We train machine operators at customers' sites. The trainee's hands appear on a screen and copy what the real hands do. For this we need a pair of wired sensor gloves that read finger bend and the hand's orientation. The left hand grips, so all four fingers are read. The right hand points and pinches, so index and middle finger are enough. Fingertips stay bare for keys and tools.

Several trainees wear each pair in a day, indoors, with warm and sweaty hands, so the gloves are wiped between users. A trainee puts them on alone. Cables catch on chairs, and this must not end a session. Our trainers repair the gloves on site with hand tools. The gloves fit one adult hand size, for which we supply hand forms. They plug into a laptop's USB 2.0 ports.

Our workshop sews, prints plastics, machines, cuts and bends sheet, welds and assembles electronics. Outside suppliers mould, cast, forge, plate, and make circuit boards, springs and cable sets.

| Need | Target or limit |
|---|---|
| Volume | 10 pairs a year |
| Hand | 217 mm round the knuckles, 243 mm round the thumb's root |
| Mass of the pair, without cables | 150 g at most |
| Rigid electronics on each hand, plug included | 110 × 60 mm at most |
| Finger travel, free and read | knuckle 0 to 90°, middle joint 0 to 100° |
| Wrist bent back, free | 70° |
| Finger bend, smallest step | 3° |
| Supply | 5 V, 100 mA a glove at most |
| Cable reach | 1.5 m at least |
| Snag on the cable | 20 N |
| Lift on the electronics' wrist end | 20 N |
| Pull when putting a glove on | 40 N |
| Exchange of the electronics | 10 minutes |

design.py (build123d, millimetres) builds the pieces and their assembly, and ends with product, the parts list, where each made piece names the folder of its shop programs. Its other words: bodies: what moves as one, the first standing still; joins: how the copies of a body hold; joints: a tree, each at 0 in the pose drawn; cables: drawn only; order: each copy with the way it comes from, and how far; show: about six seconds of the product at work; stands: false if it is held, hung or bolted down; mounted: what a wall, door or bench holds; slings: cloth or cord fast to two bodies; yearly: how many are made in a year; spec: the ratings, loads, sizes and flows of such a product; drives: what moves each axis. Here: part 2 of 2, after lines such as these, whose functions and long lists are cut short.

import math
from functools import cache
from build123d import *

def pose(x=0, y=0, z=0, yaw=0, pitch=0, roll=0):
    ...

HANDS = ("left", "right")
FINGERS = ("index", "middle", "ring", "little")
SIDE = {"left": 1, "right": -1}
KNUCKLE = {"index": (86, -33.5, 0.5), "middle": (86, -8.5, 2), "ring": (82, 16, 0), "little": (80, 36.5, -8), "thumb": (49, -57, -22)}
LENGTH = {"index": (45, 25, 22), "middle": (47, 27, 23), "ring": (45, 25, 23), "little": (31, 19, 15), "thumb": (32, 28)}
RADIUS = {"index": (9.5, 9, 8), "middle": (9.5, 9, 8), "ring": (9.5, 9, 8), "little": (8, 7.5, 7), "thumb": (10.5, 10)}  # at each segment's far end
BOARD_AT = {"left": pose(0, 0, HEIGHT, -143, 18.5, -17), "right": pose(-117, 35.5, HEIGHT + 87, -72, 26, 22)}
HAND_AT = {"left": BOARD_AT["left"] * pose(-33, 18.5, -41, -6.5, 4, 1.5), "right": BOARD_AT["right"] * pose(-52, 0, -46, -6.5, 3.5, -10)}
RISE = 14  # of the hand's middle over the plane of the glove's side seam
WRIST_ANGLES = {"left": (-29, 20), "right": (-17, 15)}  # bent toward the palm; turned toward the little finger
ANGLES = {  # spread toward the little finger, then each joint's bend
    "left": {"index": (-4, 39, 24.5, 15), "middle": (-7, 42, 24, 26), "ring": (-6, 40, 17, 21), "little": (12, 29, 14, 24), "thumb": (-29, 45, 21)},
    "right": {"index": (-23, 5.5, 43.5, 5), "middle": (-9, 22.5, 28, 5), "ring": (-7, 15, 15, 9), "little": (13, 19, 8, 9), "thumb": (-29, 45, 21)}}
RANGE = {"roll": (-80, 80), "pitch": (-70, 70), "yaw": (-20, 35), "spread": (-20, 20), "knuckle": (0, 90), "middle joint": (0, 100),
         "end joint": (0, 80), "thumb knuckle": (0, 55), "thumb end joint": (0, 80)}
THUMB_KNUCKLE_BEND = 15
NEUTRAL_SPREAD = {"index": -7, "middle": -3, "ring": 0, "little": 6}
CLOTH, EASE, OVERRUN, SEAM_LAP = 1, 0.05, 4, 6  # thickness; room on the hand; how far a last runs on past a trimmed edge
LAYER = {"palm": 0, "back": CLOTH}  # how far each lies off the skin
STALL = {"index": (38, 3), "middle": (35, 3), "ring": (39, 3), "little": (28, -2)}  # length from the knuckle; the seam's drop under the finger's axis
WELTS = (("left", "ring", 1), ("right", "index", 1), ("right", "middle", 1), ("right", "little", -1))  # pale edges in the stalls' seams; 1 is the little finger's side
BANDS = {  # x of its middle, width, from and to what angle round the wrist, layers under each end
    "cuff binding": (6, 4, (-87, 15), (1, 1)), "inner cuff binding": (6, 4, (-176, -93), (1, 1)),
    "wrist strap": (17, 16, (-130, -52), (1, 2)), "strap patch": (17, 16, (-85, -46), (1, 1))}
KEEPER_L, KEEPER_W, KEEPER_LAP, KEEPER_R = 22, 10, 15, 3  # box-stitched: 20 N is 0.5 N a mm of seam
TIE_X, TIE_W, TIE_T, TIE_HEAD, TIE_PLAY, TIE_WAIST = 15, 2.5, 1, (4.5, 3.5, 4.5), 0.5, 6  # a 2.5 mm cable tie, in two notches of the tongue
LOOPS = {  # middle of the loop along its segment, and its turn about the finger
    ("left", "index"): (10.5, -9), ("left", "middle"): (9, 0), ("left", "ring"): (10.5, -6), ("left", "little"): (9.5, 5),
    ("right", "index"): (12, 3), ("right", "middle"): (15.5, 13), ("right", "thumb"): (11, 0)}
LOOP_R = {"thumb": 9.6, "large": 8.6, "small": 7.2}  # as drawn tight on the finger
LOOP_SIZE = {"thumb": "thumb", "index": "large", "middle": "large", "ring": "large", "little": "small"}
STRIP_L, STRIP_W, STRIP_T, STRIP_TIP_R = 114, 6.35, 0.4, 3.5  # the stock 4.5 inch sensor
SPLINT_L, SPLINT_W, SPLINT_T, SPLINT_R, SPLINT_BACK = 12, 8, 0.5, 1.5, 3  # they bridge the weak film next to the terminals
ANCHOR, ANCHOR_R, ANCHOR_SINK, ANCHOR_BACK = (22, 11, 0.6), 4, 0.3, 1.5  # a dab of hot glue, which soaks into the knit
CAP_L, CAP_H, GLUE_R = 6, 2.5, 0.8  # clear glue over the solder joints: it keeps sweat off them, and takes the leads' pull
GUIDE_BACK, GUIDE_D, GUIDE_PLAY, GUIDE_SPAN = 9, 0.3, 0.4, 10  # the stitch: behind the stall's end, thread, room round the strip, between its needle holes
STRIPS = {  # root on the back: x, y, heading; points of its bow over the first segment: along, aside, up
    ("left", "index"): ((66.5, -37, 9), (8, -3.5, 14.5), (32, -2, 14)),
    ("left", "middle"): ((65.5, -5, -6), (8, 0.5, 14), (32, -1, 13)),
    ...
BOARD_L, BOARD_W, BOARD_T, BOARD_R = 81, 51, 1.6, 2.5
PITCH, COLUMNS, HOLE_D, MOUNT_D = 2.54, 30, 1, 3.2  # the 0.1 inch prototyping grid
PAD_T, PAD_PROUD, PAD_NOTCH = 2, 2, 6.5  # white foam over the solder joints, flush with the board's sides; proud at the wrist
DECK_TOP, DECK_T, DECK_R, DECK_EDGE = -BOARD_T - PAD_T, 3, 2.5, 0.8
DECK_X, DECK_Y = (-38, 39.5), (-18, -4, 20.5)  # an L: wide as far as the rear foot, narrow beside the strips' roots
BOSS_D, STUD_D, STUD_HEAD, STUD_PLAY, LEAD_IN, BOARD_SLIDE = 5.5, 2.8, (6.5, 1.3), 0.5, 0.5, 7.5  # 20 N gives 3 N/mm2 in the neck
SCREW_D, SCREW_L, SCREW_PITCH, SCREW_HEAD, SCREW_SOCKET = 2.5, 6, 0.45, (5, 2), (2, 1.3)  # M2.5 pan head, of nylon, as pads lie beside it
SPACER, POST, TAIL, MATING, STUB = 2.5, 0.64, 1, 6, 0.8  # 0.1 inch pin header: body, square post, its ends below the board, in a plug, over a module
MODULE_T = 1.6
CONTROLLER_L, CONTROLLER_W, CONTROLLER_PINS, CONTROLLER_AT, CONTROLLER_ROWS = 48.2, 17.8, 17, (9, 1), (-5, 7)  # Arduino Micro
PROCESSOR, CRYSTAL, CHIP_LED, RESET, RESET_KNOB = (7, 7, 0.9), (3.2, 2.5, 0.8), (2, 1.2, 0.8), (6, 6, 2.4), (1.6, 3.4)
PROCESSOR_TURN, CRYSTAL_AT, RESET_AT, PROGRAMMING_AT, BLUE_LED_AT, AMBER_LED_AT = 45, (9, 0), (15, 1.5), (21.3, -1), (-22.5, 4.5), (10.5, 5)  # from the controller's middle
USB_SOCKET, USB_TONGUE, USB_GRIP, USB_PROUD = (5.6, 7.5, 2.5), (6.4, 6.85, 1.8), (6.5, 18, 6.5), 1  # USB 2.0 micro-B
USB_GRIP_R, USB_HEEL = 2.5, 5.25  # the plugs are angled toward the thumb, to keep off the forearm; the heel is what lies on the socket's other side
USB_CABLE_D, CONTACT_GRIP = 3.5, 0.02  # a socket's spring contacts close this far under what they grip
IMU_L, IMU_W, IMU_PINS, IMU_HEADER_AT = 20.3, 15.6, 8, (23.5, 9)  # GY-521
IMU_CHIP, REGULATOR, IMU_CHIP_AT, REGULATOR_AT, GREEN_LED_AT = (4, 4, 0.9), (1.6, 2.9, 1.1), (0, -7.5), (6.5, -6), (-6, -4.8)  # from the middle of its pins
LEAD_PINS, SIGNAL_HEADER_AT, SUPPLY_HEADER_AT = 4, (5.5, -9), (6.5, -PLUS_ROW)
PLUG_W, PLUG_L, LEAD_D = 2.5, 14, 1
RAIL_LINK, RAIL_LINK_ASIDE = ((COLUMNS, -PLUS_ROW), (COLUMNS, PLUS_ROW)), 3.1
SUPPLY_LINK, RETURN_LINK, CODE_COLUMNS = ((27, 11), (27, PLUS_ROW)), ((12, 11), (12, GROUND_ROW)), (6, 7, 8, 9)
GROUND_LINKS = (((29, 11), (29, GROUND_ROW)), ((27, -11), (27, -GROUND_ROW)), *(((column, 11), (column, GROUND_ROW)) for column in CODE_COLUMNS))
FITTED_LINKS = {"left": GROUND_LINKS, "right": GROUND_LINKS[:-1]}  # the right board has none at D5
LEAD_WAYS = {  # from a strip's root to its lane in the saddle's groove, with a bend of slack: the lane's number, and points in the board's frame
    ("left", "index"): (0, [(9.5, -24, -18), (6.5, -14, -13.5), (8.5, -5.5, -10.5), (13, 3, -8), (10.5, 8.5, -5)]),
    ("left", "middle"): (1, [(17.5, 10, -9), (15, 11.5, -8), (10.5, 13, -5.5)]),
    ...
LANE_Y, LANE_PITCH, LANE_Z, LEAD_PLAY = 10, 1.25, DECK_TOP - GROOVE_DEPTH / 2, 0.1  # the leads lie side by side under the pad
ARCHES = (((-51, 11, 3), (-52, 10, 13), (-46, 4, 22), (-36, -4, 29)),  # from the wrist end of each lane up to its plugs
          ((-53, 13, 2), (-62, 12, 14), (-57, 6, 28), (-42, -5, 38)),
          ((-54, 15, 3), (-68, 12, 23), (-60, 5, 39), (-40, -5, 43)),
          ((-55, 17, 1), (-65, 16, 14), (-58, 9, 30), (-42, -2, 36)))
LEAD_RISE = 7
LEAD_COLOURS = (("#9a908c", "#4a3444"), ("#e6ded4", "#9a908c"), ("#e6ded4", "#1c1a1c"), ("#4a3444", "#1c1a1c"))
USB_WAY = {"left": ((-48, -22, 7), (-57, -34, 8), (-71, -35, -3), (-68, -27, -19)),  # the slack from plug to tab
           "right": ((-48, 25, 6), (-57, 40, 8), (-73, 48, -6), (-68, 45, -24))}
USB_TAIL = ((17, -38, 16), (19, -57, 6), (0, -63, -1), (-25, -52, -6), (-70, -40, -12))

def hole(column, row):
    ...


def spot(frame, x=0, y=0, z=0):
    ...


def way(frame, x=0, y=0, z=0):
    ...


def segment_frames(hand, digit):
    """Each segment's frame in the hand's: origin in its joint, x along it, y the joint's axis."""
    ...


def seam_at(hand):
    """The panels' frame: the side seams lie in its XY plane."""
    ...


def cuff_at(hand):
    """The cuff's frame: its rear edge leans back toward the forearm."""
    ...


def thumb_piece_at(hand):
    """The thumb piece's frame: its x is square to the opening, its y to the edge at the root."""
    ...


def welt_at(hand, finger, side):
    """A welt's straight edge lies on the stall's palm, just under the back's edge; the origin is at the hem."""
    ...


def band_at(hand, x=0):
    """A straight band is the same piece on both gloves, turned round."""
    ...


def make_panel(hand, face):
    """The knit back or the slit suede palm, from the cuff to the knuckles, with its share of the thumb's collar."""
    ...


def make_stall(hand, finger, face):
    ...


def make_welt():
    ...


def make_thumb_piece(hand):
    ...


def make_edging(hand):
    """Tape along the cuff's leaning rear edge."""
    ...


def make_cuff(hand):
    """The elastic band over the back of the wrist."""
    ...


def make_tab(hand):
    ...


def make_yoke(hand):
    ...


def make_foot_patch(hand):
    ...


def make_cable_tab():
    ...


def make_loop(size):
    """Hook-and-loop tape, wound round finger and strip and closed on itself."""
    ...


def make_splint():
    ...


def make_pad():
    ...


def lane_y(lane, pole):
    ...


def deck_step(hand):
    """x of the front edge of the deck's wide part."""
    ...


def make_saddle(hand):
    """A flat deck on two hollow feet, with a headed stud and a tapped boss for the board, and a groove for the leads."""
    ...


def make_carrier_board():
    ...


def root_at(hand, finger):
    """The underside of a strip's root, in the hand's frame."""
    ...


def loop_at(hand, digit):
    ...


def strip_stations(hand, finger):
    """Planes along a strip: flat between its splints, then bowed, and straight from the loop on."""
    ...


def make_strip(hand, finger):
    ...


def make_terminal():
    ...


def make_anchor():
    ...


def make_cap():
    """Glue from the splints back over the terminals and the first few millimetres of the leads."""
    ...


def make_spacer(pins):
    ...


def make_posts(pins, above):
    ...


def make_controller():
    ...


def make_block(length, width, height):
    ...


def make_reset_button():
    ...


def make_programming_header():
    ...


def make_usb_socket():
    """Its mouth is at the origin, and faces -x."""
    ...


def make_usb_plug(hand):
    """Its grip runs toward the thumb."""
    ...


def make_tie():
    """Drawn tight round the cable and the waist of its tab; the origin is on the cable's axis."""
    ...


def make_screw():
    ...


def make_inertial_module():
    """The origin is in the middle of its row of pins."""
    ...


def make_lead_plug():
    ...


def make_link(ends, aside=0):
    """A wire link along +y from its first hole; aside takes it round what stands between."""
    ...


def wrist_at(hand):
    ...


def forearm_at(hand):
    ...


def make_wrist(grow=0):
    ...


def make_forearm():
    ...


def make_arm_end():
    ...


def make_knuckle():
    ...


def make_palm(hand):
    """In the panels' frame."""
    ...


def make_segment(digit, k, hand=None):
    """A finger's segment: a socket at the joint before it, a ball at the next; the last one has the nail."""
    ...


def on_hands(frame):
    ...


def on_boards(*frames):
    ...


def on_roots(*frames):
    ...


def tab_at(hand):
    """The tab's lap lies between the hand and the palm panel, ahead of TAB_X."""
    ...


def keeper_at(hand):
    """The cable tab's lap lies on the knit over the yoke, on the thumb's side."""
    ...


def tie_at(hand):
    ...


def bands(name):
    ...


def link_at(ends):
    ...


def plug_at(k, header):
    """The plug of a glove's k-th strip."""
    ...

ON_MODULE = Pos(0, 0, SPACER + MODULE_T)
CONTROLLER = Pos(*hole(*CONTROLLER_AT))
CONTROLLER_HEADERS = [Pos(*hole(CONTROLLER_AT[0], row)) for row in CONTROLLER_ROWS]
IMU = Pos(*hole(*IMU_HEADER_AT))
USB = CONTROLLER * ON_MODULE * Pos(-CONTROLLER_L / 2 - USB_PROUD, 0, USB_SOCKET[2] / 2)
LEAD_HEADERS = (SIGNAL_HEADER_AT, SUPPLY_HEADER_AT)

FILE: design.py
PLUGS = [BOARD_AT[h] * plug_at(FINGERS.index(finger), header) for h, finger in STRIPS for header in LEAD_HEADERS]
SPLINT = Pos(SPLINT_L / 2 - SPLINT_BACK)


def copies(piece, places):
    return [place * piece for place in places]


def segments(digit, k):
    return copies(make_segment(digit, k), on_hands(lambda h: segment_frames(h, digit)[k]))


def banded(hand, digit):
    return HAND_AT[hand] * segment_frames(hand, digit)[1] * make_segment(digit, 1, hand)


def loops(size):
    return copies(make_loop(size), [HAND_AT[h] * loop_at(h, digit) for h, digit in LOOPS if LOOP_SIZE[digit] == size])


if __name__ == "__main__":
    left, right = HAND_AT["left"], HAND_AT["right"]
    assembly = Compound(children=[
        *copies(make_arm_end(), on_hands(forearm_at)),  # Arm end
        *copies(make_forearm(), on_hands(forearm_at)),  # Forearm
        *copies(make_wrist(), on_hands(wrist_at)),  # Wrist
        left * seam_at("left") * make_palm("left"),  # Left hand-1
        right * seam_at("right") * make_palm("right"),  # Right hand-1
        *copies(make_knuckle(), [HAND_AT[h] * segment_frames(h, f)[0] for h in HANDS for f in FINGERS]),  # Knuckle
        *segments("index", 0),  # Index first segment
        banded("left", "index"),  # Left index middle segment-1
        banded("right", "index"),  # Right index middle segment-1
        *segments("index", 2),  # Index end segment
        *segments("middle", 0),  # Middle first segment
        banded("left", "middle"),  # Left middle middle segment-1
        banded("right", "middle"),  # Right middle middle segment-1
        *segments("middle", 2),  # Middle end segment
        *segments("ring", 0),  # Ring first segment
        banded("left", "ring"),  # Left ring middle segment-1
        banded("right", "ring"),  # Right ring middle segment-1
        *segments("ring", 2),  # Ring end segment
        *segments("little", 0),  # Little first segment
        banded("left", "little"),  # Left little middle segment-1
        banded("right", "little"),  # Right little middle segment-1
        *segments("little", 2),  # Little end segment
        *segments("thumb", 0),  # Thumb first segment
        banded("left", "thumb"),  # Left thumb end segment-1
        banded("right", "thumb"),  # Right thumb end segment-1
        left * seam_at("left") * make_panel("left", "back"),  # Left back panel-1
        left * seam_at("left") * make_panel("left", "palm"),  # Left palm panel-1
        left * make_stall("left", "index", "back"),  # Left index stall back-1
        left * make_stall("left", "index", "palm"),  # Left index stall palm-1
        left * make_stall("left", "middle", "back"),  # Left middle stall back-1
        left * make_stall("left", "middle", "palm"),  # Left middle stall palm-1
        left * make_stall("left", "ring", "back"),  # Left ring stall back-1
        left * make_stall("left", "ring", "palm"),  # Left ring stall palm-1
        left * make_stall("left", "little", "back"),  # Left little stall back-1
        left * make_stall("left", "little", "palm"),  # Left little stall palm-1
        left * thumb_piece_at("left") * make_thumb_piece("left"),  # Left thumb piece-1
        left * cuff_at("left") * make_cuff("left"),  # Left cuff-1
        left * band_at("left") * make_edging("left"),  # Left cuff edging-1
        left * seam_at("left") * make_yoke("left"),  # Left yoke-1
        left * seam_at("left") * make_foot_patch("left"),  # Left foot patch-1
        BOARD_AT["left"] * make_saddle("left"),  # Left saddle-1
        left * root_at("left", "index") * make_strip("left", "index"),  # Left index flex strip-1
        left * root_at("left", "middle") * make_strip("left", "middle"),  # Left middle flex strip-1
        left * root_at("left", "ring") * make_strip("left", "ring"),  # Left ring flex strip-1
        left * root_at("left", "little") * make_strip("left", "little"),  # Left little flex strip-1
        right * seam_at("right") * make_panel("right", "back"),  # Right back panel-1
        right * seam_at("right") * make_panel("right", "palm"),  # Right palm panel-1
        right * make_stall("right", "index", "back"),  # Right index stall back-1
        right * make_stall("right", "index", "palm"),  # Right index stall palm-1
        right * make_stall("right", "middle", "back"),  # Right middle stall back-1
        right * make_stall("right", "middle", "palm"),  # Right middle stall palm-1
        right * make_stall("right", "ring", "back"),  # Right ring stall back-1
        right * make_stall("right", "ring", "palm"),  # Right ring stall palm-1
        right * make_stall("right", "little", "back"),  # Right little stall back-1
        right * make_stall("right", "little", "palm"),  # Right little stall palm-1
        right * thumb_piece_at("right") * make_thumb_piece("right"),  # Right thumb piece-1
        right * cuff_at("right") * make_cuff("right"),  # Right cuff-1
        right * band_at("right") * make_edging("right"),  # Right cuff edging-1
        right * seam_at("right") * make_yoke("right"),  # Right yoke-1
        right * seam_at("right") * make_foot_patch("right"),  # Right foot patch-1
        BOARD_AT["right"] * make_saddle("right"),  # Right saddle-1
        right * root_at("right", "index") * make_strip("right", "index"),  # Right index flex strip-1
        right * root_at("right", "middle") * make_strip("right", "middle"),  # Right middle flex strip-1
        left * tab_at("left") * make_tab("left"),  # Left pull tab-1
        right * tab_at("right") * make_tab("right"),  # Right pull tab-1
        *copies(make_welt(), [HAND_AT[welt[0]] * welt_at(*welt) * Pos(0, 0, -CLOTH / 2) for welt in WELTS]),  # Stall welt
        *bands("cuff binding"),  # Cuff binding
        *bands("inner cuff binding"),  # Inner cuff binding
        *bands("strap patch"),  # Strap patch
        *bands("wrist strap"),  # Wrist strap
        *copies(make_cable_tab(), on_hands(keeper_at)),  # Cable tab
        *loops("small"),  # Small loop
        *loops("large"),  # Large loop
        *loops("thumb"),  # Thumb loop
        *copies(make_anchor(), on_roots(SPLINT * Pos(0, 0, -SPLINT_T - ANCHOR[2]))),  # Glue anchor
        *copies(make_splint(), on_roots(SPLINT * Pos(0, 0, -SPLINT_T), SPLINT * Pos(0, 0, STRIP_T))),  # Splint
        *copies(make_terminal(), on_roots(Pos(0, -PITCH / 2), Pos(0, PITCH / 2))),  # Strip terminal
        *copies(make_cap(), on_roots(Pos())),  # Glue cap
        *copies(make_pad(), on_boards(Pos(0, 0, DECK_TOP))),  # Foam pad
        *copies(make_carrier_board(), on_boards(Pos(0, 0, -BOARD_T))),  # Carrier board
        *copies(make_screw(), on_boards(Pos(*hole(COLUMNS, 0)))),  # Board screw
        *copies(make_controller(), on_boards(CONTROLLER * Pos(0, 0, SPACER))),  # Controller
        *copies(make_spacer(CONTROLLER_PINS), on_boards(*CONTROLLER_HEADERS)),  # Controller spacer
        *copies(make_posts(CONTROLLER_PINS, MODULE_T + STUB), on_boards(*CONTROLLER_HEADERS)),  # Controller pins
        *copies(make_block(*PROCESSOR), on_boards(CONTROLLER * ON_MODULE * Rot(Z=PROCESSOR_TURN))),  # Processor
        *copies(make_block(*CRYSTAL), on_boards(CONTROLLER * ON_MODULE * Pos(*CRYSTAL_AT))),  # Crystal
        *copies(make_reset_button(), on_boards(CONTROLLER * ON_MODULE * Pos(*RESET_AT))),  # Reset button
        *copies(make_programming_header(), on_boards(CONTROLLER * ON_MODULE * Pos(*PROGRAMMING_AT))),  # Programming header
        *copies(make_block(*CHIP_LED), on_boards(CONTROLLER * Pos(*BLUE_LED_AT, SPACER - CHIP_LED[2]))),  # Blue LED
        *copies(make_block(*CHIP_LED), on_boards(CONTROLLER * ON_MODULE * Pos(*AMBER_LED_AT))),  # Amber LED
        *copies(make_usb_socket(), on_boards(USB)),  # USB socket
        BOARD_AT["left"] * USB * make_usb_plug("left"),  # Left USB plug-1
        BOARD_AT["right"] * USB * make_usb_plug("right"),  # Right USB plug-1
        *copies(make_tie(), on_hands(tie_at)),  # Cable tie
        *copies(make_inertial_module(), on_boards(IMU * Pos(0, 0, SPACER))),  # Inertial module
        *copies(make_spacer(IMU_PINS), on_boards(IMU)),  # Inertial spacer
        *copies(make_posts(IMU_PINS, MODULE_T + STUB), on_boards(IMU)),  # Inertial pins
        *copies(make_block(*IMU_CHIP), on_boards(IMU * ON_MODULE * Pos(*IMU_CHIP_AT))),  # Inertial chip
        *copies(make_block(*REGULATOR), on_boards(IMU * ON_MODULE * Pos(*REGULATOR_AT))),  # Regulator
        *copies(make_block(*CHIP_LED), on_boards(IMU * ON_MODULE * Pos(*GREEN_LED_AT))),  # Green LED
        *copies(make_spacer(LEAD_PINS), on_boards(*[Pos(*hole(*h)) for h in LEAD_HEADERS])),  # Header spacer
        *copies(make_posts(LEAD_PINS, MATING), on_boards(*[Pos(*hole(*h)) for h in LEAD_HEADERS])),  # Header pins
        *copies(make_lead_plug(), PLUGS),  # Lead plug
        *copies(make_link(RAIL_LINK, RAIL_LINK_ASIDE), on_boards(link_at(RAIL_LINK))),  # Rail link
        *copies(make_link(SUPPLY_LINK), on_boards(link_at(SUPPLY_LINK))),  # Supply link
        *copies(make_link(GROUND_LINKS[0]), [BOARD_AT[h] * link_at(ends) for h in HANDS for ends in FITTED_LINKS[h]]),  # Ground link
        *copies(make_link(RETURN_LINK), on_boards(link_at(RETURN_LINK))),  # Return link
    ])


# ---------------------------------------------------------------- the product
BLACK, PALE, SKIN = "#141214 fabric", "#cfc6b8 fabric", "#c98468 plastic"
PLACES = ("first", "middle", "end")


def title(*words):
    return " ".join(words).capitalize()


def places(digit):
    return PLACES if digit in FINGERS else PLACES[::2]


def each(name, hand, count=1):
    """A hand's copies of a piece that both hands have count times."""
    return [f"{name}-{HANDS.index(hand) * count + k + 1}" for k in range(count)]


def own(hand, *words):
    return title(hand, *words) + "-1"


def segment_copy(hand, digit, k):
    """The second segment has its loop's dent, so each hand has its own."""
    return own(hand, digit, places(digit)[k], "segment") if k == 1 else each(title(digit, places(digit)[k], "segment"), hand)[0]


def cloth(name, finish, material="fabric"):
    return {name: {"folder": name.lower().replace(" ", "_"), "material": material, "finish": finish}}


def unit(bought, parts):
    return {name: {"bought": bought, "material": material, "finish": finish, "grams": grams} for name, (material, finish, grams) in parts.items()}


wearer = ["Arm end", "Forearm", "Wrist", "Left hand", "Right hand", "Knuckle"]
wearer += [segment_copy(h, d, k).rpartition("-")[0] for h in HANDS for d in KNUCKLE for k in range(len(LENGTH[d]))]
FLEX = "flex sensor 4.5 inch, 10 to 25 kilohm, 5 V"
GLUE = {"bought": "low-melt hot glue (EVA resin)", "material": "TPE", "finish": "#3a3632 plastic"}
pieces = {name: {"bought": "the wearer's hands", "prop": True, "material": "silicone", "finish": SKIN} for name in wearer}
for hand in HANDS:
    for finger in FINGERS:
        pieces |= cloth(title(hand, finger, "stall back"), BLACK) | cloth(title(hand, finger, "stall palm"), PALE)
    for name in ("back panel", "thumb piece", "cuff", "cuff edging", "pull tab"):
        pieces |= cloth(title(hand, name), BLACK)
    for name in ("palm panel", "yoke", "foot patch"):
        pieces |= cloth(title(hand, name), PALE, "leather")
    pieces[title(hand, "saddle")] = {"folder": f"{hand}_saddle", "material": "PA12", "finish": "#141214 plastic"}
for name in (*BANDS, "cable tab"):
    pieces |= cloth(title(name), BLACK)
pieces |= cloth("Stall welt", PALE)
for hand, finger in STRIPS:
    pieces[title(hand, finger, "flex strip")] = {"bought": FLEX, "material": "PET", "finish": "#d6ad84 plastic", "flexible": True, "grams": 0.5}
for size in LOOP_R:
    pieces |= cloth(title(size, "loop"), "#262224 fabric")
pieces |= {
    "Glue anchor": GLUE, "Glue cap": GLUE | {"finish": "clear"},
    "Splint": {"folder": "splint", "material": "PET", "finish": "clear"},
    "Foam pad": {"folder": "foam_pad", "material": "foam", "finish": "white foam"},
    "Board screw": {"bought": "nylon pan head screw M2.5 x 6", "material": "PA6", "finish": "#e6ded4 plastic", "grams": 0.07,
                    "threads": [{"male": True, "d": SCREW_D, "pitch": SCREW_PITCH, "from": [0, 0, 0], "to": [0, 0, -SCREW_L]}]},
    "Cable tie": {"bought": "releasable cable tie 2.5 x 100, cut short", "material": "PA6", "finish": "black plastic", "flexible": True, "grams": 0.2},
    "Carrier board": {"folder": "carrier_board", "material": "FR4", "finish": "white plastic"}}
pieces |= unit(FLEX, {"Strip terminal": ("brass C260", "tin", 0.02)})
pieces |= unit("Arduino Micro controller module 5 V 0.2 W, with 500 mA resettable fuse", {
    "Controller": ("FR4", "#14545c plastic", 3.4), "Controller spacer": ("PBT-GF30", "black plastic", 0.4), "Controller pins": ("brass C260", "tin", 0.45),
    "Processor": ("bakelite", "black plastic", 0.15), "Crystal": ("nickel silver", "nickel", 0.03), "Reset button": ("stainless steel 304", "nickel", 0.25),
    "Programming header": ("PBT-GF30", "black plastic", 0.4), "Blue LED": ("PC", "#3050ff plastic", 0.01), "Amber LED": ("PC", "#ffd890 plastic", 0.01),
    "USB socket": ("stainless steel 304", "nickel", 0.25)})
pieces |= unit("GY-521 inertial module (MPU-6050) 5 V 5 mA", {
    "Inertial module": ("FR4", "#22403c plastic", 1.1), "Inertial spacer": ("PBT-GF30", "black plastic", 0.2), "Inertial pins": ("brass C260", "tin", 0.2),
    "Inertial chip": ("bakelite", "black plastic", 0.05), "Regulator": ("bakelite", "black plastic", 0.02), "Green LED": ("PC", "#b8ffa0 plastic", 0.01)})
pieces |= unit("pin header 1 x 4, 2.54 mm", {"Header spacer": ("PBT-GF30", "black plastic", 0.1), "Header pins": ("brass C260", "tin", 0.15)})
pieces |= unit("crimp socket plug 1 x 1, 2.54 mm", {"Lead plug": ("PA6", "black plastic", 0.15)})
pieces |= unit("USB micro-B plug, angled sideways to the left hand's thumb, moulded on its cable", {"Left USB plug": ("PVC", "black plastic", 2)})
pieces |= unit("USB micro-B plug, angled sideways to the right hand's thumb, moulded on its cable", {"Right USB plug": ("PVC", "black plastic", 2)})
pieces |= unit("insulated wire link, 38.1 mm", {"Rail link": ("copper", "#c0281e plastic", 0.15)})
pieces |= unit("insulated wire link, 5.08 mm", {"Supply link": ("copper", "#c0281e plastic", 0.03)})
pieces |= unit("insulated wire link, 7.62 mm", {"Ground link": ("copper", "#4f8a4a plastic", 0.04)})
pieces |= unit("insulated wire link, 7.62 mm, yellow", {"Return link": ("copper", "#d8b860 plastic", 0.04)})


def loop_copy(hand, digit):
    alike = [key for key in LOOPS if LOOP_SIZE[key[1]] == LOOP_SIZE[digit]]
    return f"{title(LOOP_SIZE[digit], 'loop')}-{alike.index((hand, digit)) + 1}"


def pair(name, n):
    """The two copies that go with the n-th strip."""
    return [f"{name}-{2 * n + 1}", f"{name}-{2 * n + 2}"]


def hinge(name, on, moves, frame, axis, limits, now):
    return {"name": name, "type": "hinge", "on": on, "moves": moves, "at": tuple(frame.position), "axis": tuple(way(frame, *axis)),
            "range": [limit - now for limit in limits], "holds_by": "hand"}  # the wearer's muscles hold it and ligaments end it


def put(names, frame, direction, travel):
    return {"put": names, "from": tuple(way(frame, *direction)), "travel": travel}


def cable(d, finish, body, points, first, last):
    ways = [first, *((c - b) / (c - b).length ** 2 + (b - a) / (b - a).length ** 2 for a, b, c in zip(points, points[1:], points[2:])), last]
    return {"d": d, "finish": finish, "through": [[body, tuple(p), tuple(w.normalized())] for p, w in zip(points, ways)]}


def lead(hand, finger, pole):
    """Pole 0 takes a strip's signal to its analogue input, pole 1 brings it 5 V."""
    (lane, route), board, root = LEAD_WAYS[hand, finger], BOARD_AT[hand], HAND_AT[hand] * root_at(hand, finger)
    aside, plug = (0.5 - pole) * LANE_PITCH, board * plug_at(FINGERS.index(finger), LEAD_HEADERS[pole])
    points = [spot(root, -SPLINT_BACK - x, (0.5 - pole) * PITCH, STRIP_T + LEAD_D / 2) for x in (0.5, CAP_L - 1, CAP_L)]
    groove = [spot(board, x, lane_y(lane, pole), LANE_Z) for x in (deck_step(hand) + 1, deck_step(hand) - 2, DECK_X[0], -BOARD_L / 2 - PAD_PROUD - LEAD_D)]
    middle = [points[-1], *(spot(board, *p) for p in route), groove[0]]
    points += [b + (c - a).cross(way(board, 0, 0, 1)).normalized() * aside for a, b, c in zip(middle, middle[1:], middle[2:])] + groove
    points += [spot(board, x + 2 * pole * (k > 1), y + aside - 2 * pole * (k > 2), z - 2 * pole * (k > 1)) for k, (x, y, z) in enumerate(ARCHES[lane])]
    points += [spot(plug, -1.5, 1, PLUG_L + LEAD_RISE), spot(plug, 0, 0, PLUG_L - 1.5)]
    return cable(LEAD_D, LEAD_COLOURS[lane][pole] + " plastic", f"{hand} hand", points, way(root, -1), way(plug, 0, 0, -1))


def usb_cable(hand):
    board, tie = BOARD_AT[hand], HAND_AT[hand] * tie_at(hand)
    outlet = pose(-USB_GRIP[0] / 2, -SIDE[hand] * (USB_GRIP[1] - USB_HEEL), yaw=-SIDE[hand] * 90)
    start = board * USB * Pos(-2 * USB_PROUD) * outlet
    points = [start.position, *(spot(board, *p) for p in USB_WAY[hand]), *(spot(tie, x) for x in (KEEPER_L - TIE_X, 0, -TIE_W))]
    points += [spot(HAND_AT[hand], x, SIDE[hand] * y, z) for x, y, z in USB_TAIL]
    return cable(USB_CABLE_D, "black rubber", f"{hand} hand", points, way(start, 1), points[-1] - points[-2])


def guide_stitch(hand, finger):
    """Nylon thread from the stall up over the strip and down again."""
    segment = Plane(segment_frames(hand, finger)[0])
    station = min(strip_stations(hand, finger), key=lambda s: abs(segment.to_local_coords(s.origin).X - STALL[finger][0] + GUIDE_BACK))
    over = [station.from_local_coords((0, y * STRIP_W / 2, STRIP_T + GUIDE_PLAY)) for y in (-1, 0, 1)]
    beside = [segment.to_local_coords(station.from_local_coords((0, y * GUIDE_SPAN / 2, 0))) for y in (-1, 1)]
    first, last = (segment.from_local_coords(Vector(p.X) + Vector(0, p.Y, p.Z).normalized() * (RADIUS[finger][0] + 2 * CLOTH)) for p in beside)
    points = [spot(HAND_AT[hand], *p) for p in (first, *over, last)]
    return cable(GUIDE_D, "clear", f"{hand} {finger} first", points, points[1] - points[0], points[-1] - points[-2])


X, Y, Z = (1, 0, 0), (0, 1, 0), (0, 0, 1)
ON_CONTROLLER = ("Controller", "Processor", "Crystal", "Reset button", "Programming header", "Blue LED", "Amber LED", "USB socket")
ON_IMU = ("Inertial module", "Inertial spacer", "Inertial pins", "Inertial chip", "Regulator", "Green LED")
bodies, joints, joins, slings, order = {"wearer": ["Arm end-1", "Arm end-2"]}, [], [], [], []

for hand in HANDS:
    at, board_at, side, palm_body = HAND_AT[hand], BOARD_AT[hand], SIDE[hand], f"{hand} hand"
    back, palm, thumb, cuff, edging, tab = (own(hand, w) for w in ("back panel", "palm panel", "thumb piece", "cuff", "cuff edging", "pull tab"))
    yoke, patch, saddle = (own(hand, w) for w in ("yoke", "foot patch", "saddle"))
    keeper, pad, board, screw, tie = (each(name, hand)[0] for name in ("Cable tab", "Foam pad", "Carrier board", "Board screw", "Cable tie"))
    usb = f"{hand.capitalize()} USB plug-1"
    tapes = [each(title(name), hand)[0] for name in BANDS]
    welts = {f"Stall welt-{n + 1}": key for n, key in enumerate(WELTS) if key[0] == hand}
    controller = [each(name, hand)[0] for name in ON_CONTROLLER] + each("Controller spacer", hand, 2) + each("Controller pins", hand, 2)
    imu = [each(name, hand)[0] for name in ON_IMU]
    headers = each("Header spacer", hand, 2) + each("Header pins", hand, 2)
    links = each("Rail link", hand) + each("Supply link", hand) + each("Return link", hand) + each("Ground link", hand, len(GROUND_LINKS))[:len(FITTED_LINKS[hand])]

    # Forearm and wrist, with a bare hand's ranges. The right wrist bends back all 70 degrees (66 when also turned fully). The left board stands over
    # its wrist: at 49 degrees the forearm meets its foam edge (at 47 foam edge and plug, when turned fully to the thumb).
    bodies |= {f"{hand} forearm": each("Forearm", hand), f"{hand} wrist": each("Wrist", hand),
               palm_body: [own(hand, "hand"), back, palm, cuff, edging, *tapes, tab, yoke, patch, keeper, saddle, pad, board, screw, usb, tie, *controller, *imu, *headers, *links]}
    joints += [hinge(f"{hand} forearm roll", "wearer", f"{hand} forearm", at * forearm_at(hand), (side, 0, 0), RANGE["roll"], 0),
               hinge(f"{hand} wrist pitch", f"{hand} forearm", f"{hand} wrist", at * wrist_at(hand), Y, RANGE["pitch"], WRIST_ANGLES[hand][0]),
               hinge(f"{hand} wrist yaw", f"{hand} wrist", palm_body, at * wrist_at(hand), (0, 0, side), RANGE["yaw"], WRIST_ANGLES[hand][1])]

    # Fingers and thumb. Cloth and flesh give where they meet in a fist, and neighbouring stalls are also sewn to each other at the web
    for digit in KNUCKLE:
        name, frames, (spread, *flexed) = f"{hand} {digit}", [at * f for f in segment_frames(hand, digit)], ANGLES[hand][digit]
        chain = [f"{name} {place}" for place in places(digit)]
        bodies |= {body: [segment_copy(hand, digit, k)] for k, body in enumerate(chain)}
        if digit in FINGERS:
            stall = [own(hand, digit, "stall", face) for face in ("back", "palm")]
            bodies[f"{name} knuckle"] = [each("Knuckle", hand, 4)[FINGERS.index(digit)]]
            bodies[chain[0]] += stall + [welt for welt, key in welts.items() if key[1] == digit]
            upright = at * Pos(segment_frames(hand, digit)[0].position) * Rot(Y=-RISE)
            joints.append(hinge(f"{name} spread", palm_body, f"{name} knuckle", upright, (0, 0, side), RANGE["spread"], spread - NEUTRAL_SPREAD[digit]))
            for joint, on, moves, frame, bend in zip(("knuckle", "middle joint", "end joint"), [f"{name} knuckle", *chain], chain, frames, flexed):
                joints.append(hinge(f"{name} {joint}", on, moves, frame, Y, RANGE[joint], bend))
            joins += [[*stall, "sew"], [stall[0], back, "sew"], [stall[1], palm, "sew"]]
            slings += [[half, palm_body, chain[0]] for half in stall]  # sewn at its root; on the finger it only clings
        else:
            bodies[chain[0]].append(thumb)
            joints += [hinge(f"{name} knuckle", palm_body, chain[0], frames[0], Y, RANGE["thumb knuckle"], THUMB_KNUCKLE_BEND),
                       hinge(f"{name} end joint", *chain, frames[1], Y, RANGE["thumb end joint"], flexed[1])]
            joins += [[thumb, palm, "sew"], [thumb, back, "sew"]]
            slings.append([thumb, palm_body, chain[0]])
        if (hand, digit) in LOOPS:
            bodies[chain[1]].append(loop_copy(hand, digit))

    joins += [[back, palm, "sew"], [cuff, back, "sew"], [edging, cuff, "sew"], [saddle, back, "sew"], [board, pad, "glue"], *([tape, palm, "sew"] for tape in (*tapes, tab))]
    joins += [[welt, own(hand, key[1], "stall palm"), "sew"] for welt, key in welts.items()]
    joins += [[yoke, palm, "sew"], *([part, back, "sew"] for part in (yoke, patch, keeper))]  # the stitches of saddle and cable tab go through both layers
    joins += [[usb, each("USB socket", hand)[0], "press"], [tie, keeper, "tie"]]  # the socket has a spring latch
    joins += [[part, board, "solder"] for part in each("Controller pins", hand, 2) + each("Inertial pins", hand) + each("Header pins", hand, 2) + links]

    sewing = [{"put": [palm]}, put([tab], at * tab_at(hand), (1, 0, -1), 30), *(put([tape], at, (0, 0, -1), 20) for tape in tapes)]
    sewing += [put([yoke], at, Z, 40), put([back], at, Z, 40), put([patch], at, (1, 0, -0.3), 50)]
    sewing += [*(put([band], at, (-1, 0, 1), 20) for band in (cuff, edging)), put([keeper], at * keeper_at(hand), Z, 20)]
    sewing += [put([thumb], at, (0, -side, 0), 30), *(put([own(hand, finger, "stall", face)], at, X, 30) for finger in FINGERS for face in LAYER)]
    sewing += [put([welt], at * welt_at(*key), X, 20) for welt, key in welts.items()]
    soldering = [{"put": [board]}, *(put(parts, board_at, Z, 20) for parts in (links, headers, controller, imu)), put([pad], board_at, (0, 0, -1), 20)]
    order += [{"group": f"{hand} glove", "steps": sewing}, {"group": f"{hand} board", "steps": soldering}, {"put": [f"@{hand} glove"], "along": own(hand, "hand")}]

    # each strip: its root lies between two splints on a dab of glue; finger and loop bend the rest, which slides
    plugs = []
    for n, (_, finger) in ((n, key) for n, key in enumerate(STRIPS) if key[0] == hand):
        strip, anchor, (under, over), root = own(hand, finger, "flex strip"), f"Glue anchor-{n + 1}", pair("Splint", n), at * root_at(hand, finger)
        cap = f"Glue cap-{n + 1}"
        bodies[palm_body] += [strip, anchor, cap, under, over, *pair("Strip terminal", n), *pair("Lead plug", n)]
        slings.append([strip, palm_body, f"{hand} {finger} middle"])
        joins += [[anchor, back, "glue"], [under, anchor, "glue"], [strip, under, "glue"], [over, strip, "glue"], [cap, anchor, "glue"]]
        joins += [[terminal, other, "glue"] for terminal in pair("Strip terminal", n) for other in (under, over, cap)]
        joins += [[plug, pins, "press"] for plug, pins in zip(pair("Lead plug", n), each("Header pins", hand, 2))]  # spring contacts, pulled off by hand
        order += [{"put": [anchor], "in_place": "poured"}, put([under], root, Z, 10), put([strip, *pair("Strip terminal", n)], root, (0.4, 0, 1), 20), put([over], root, Z, 10)]
        order.append({"put": [cap], "in_place": "poured"})
        plugs.append(pair("Lead plug", n))
    slid_on = {"put": [f"@{hand} board"], "path": [tuple(way(board_at, BOARD_SLIDE)), tuple(way(board_at, 0, 0, 30))]}
    order += [put([saddle], board_at, Z, 30), slid_on, put([screw], board_at, Z, 30)]
    order += [{"put": [loop_copy(*key)], "in_place": "wound"} for key in LOOPS if key[0] == hand]
    order += [*(put(two, board_at, Z, 10) for two in plugs), put([usb], board_at, (-1, 0, 0), 20), {"put": [tie], "in_place": "tied"}]

RIGHT_LIFTED = {"right wrist pitch": -25, "right wrist yaw": 19, "right forearm roll": -30}
LEFT_DROPPED = {"left wrist pitch": 90, "left wrist yaw": 14}
limits = {joint["name"]: joint["range"] for joint in joints}
for joint in joints:
    hand, part, *motion = joint["name"].split()
    joint["after"] = dict(RIGHT_LIFTED if hand == "left" else LEFT_DROPPED)
    if motion == ["spread"]:
        joint["after"] |= {f"{hand} {f} spread": limits[f"{hand} {f} spread"][FINGERS.index(f) > FINGERS.index(part)] for f in FINGERS if f != part}

order.insert(0, {"put": [name for names in bodies.values() for name in names if name.rpartition("-")[0] in wearer]})


def bent(hand, knuckle, middle, end):
    """The joints' values for fingers that are bent so far from straight."""
    return {f"{hand} {finger} {joint}": angle - now for finger in FINGERS
            for joint, angle, now in zip(("knuckle", "middle joint", "end joint"), (knuckle, middle, end), ANGLES[hand][finger][1:])}


def thumb_bent(hand, knuckle, end):
    return {f"{hand} thumb knuckle": knuckle, f"{hand} thumb end joint": end}


def fanned(hand, angle):
    return {f"{hand} {finger} spread": angle * share for finger, share in zip(FINGERS, (-1, -0.3, 0.4, 1))}


def wrist_turned(hand, roll, pitch, yaw):
    return {f"{hand} forearm roll": roll, f"{hand} wrist pitch": pitch, f"{hand} wrist yaw": yaw}


show = [{"light": True, "seconds": 0.3},
        {"move": wrist_turned("right", 0, -25, 18) | wrist_turned("left", 0, 0, 8), "seconds": 0.8},
        {"move": bent("left", 8, 5, 3) | fanned("left", 7) | bent("right", 3, 5, 3), "seconds": 0.9},
        {"move": bent("left", 85, 85, 35) | fanned("left", 0) | bent("right", 85, 85, 35) | thumb_bent("left", 15, 25) | thumb_bent("right", 15, 25), "seconds": 1.3},
        {"move": wrist_turned("left", -35, 15, 12) | wrist_turned("right", -25, -25, 18), "seconds": 1}]
show += [{"move": {name: 0 for step in show[1:] for name in step["move"]} | wrist_turned("right", 0, -25, 18), "seconds": 1.2},
         {"move": wrist_turned("right", 0, 0, 0), "seconds": 0.7}]

product = {
    "name": "Pair of sensor gloves", "yearly": 10, "pieces": pieces, "bodies": bodies, "joins": joins, "joints": joints, "slings": slings,
    # Each glove has one rail: 5 V from the computer's USB port, 60 mA, through the controller's 500 mA resettable fuse. Nothing is driven, and unplugging stops it.
    # Strips, index to little finger: 5 V from the rail's header, signal to the header at A0 to A3, 15 kilohm to ground; two 30 AWG leads each.
    # Flat (10 kilohm) a strip gives 3.0 V, fully bent (25 kilohm) 1.9 V
    # Inertial module: 5 V and ground by wire links, clock and data on D3 and D2. Buttons: SCK, MISO and MOSI to ground. Red lamp: D4, 470 ohm.
    # Links from D8 to D5 to ground, against the inputs' pull-ups, give the glove's number: 0000 on the left, and 0001 on the right, where D5 stays open.
    "cables": [lead(hand, finger, pole) for hand, finger in STRIPS for pole in (0, 1)] + [usb_cable(hand) for hand in HANDS] + [guide_stitch(*key) for key in STRIPS],
    "drives": [],  # the wearer moves every axis
    "order": order, "show": show, "stands": False,
    "mounted": ["Arm end-1", "Arm end-2"],
    "spec": {"grams": 120, "volts": 5, "watts": 0.6}}
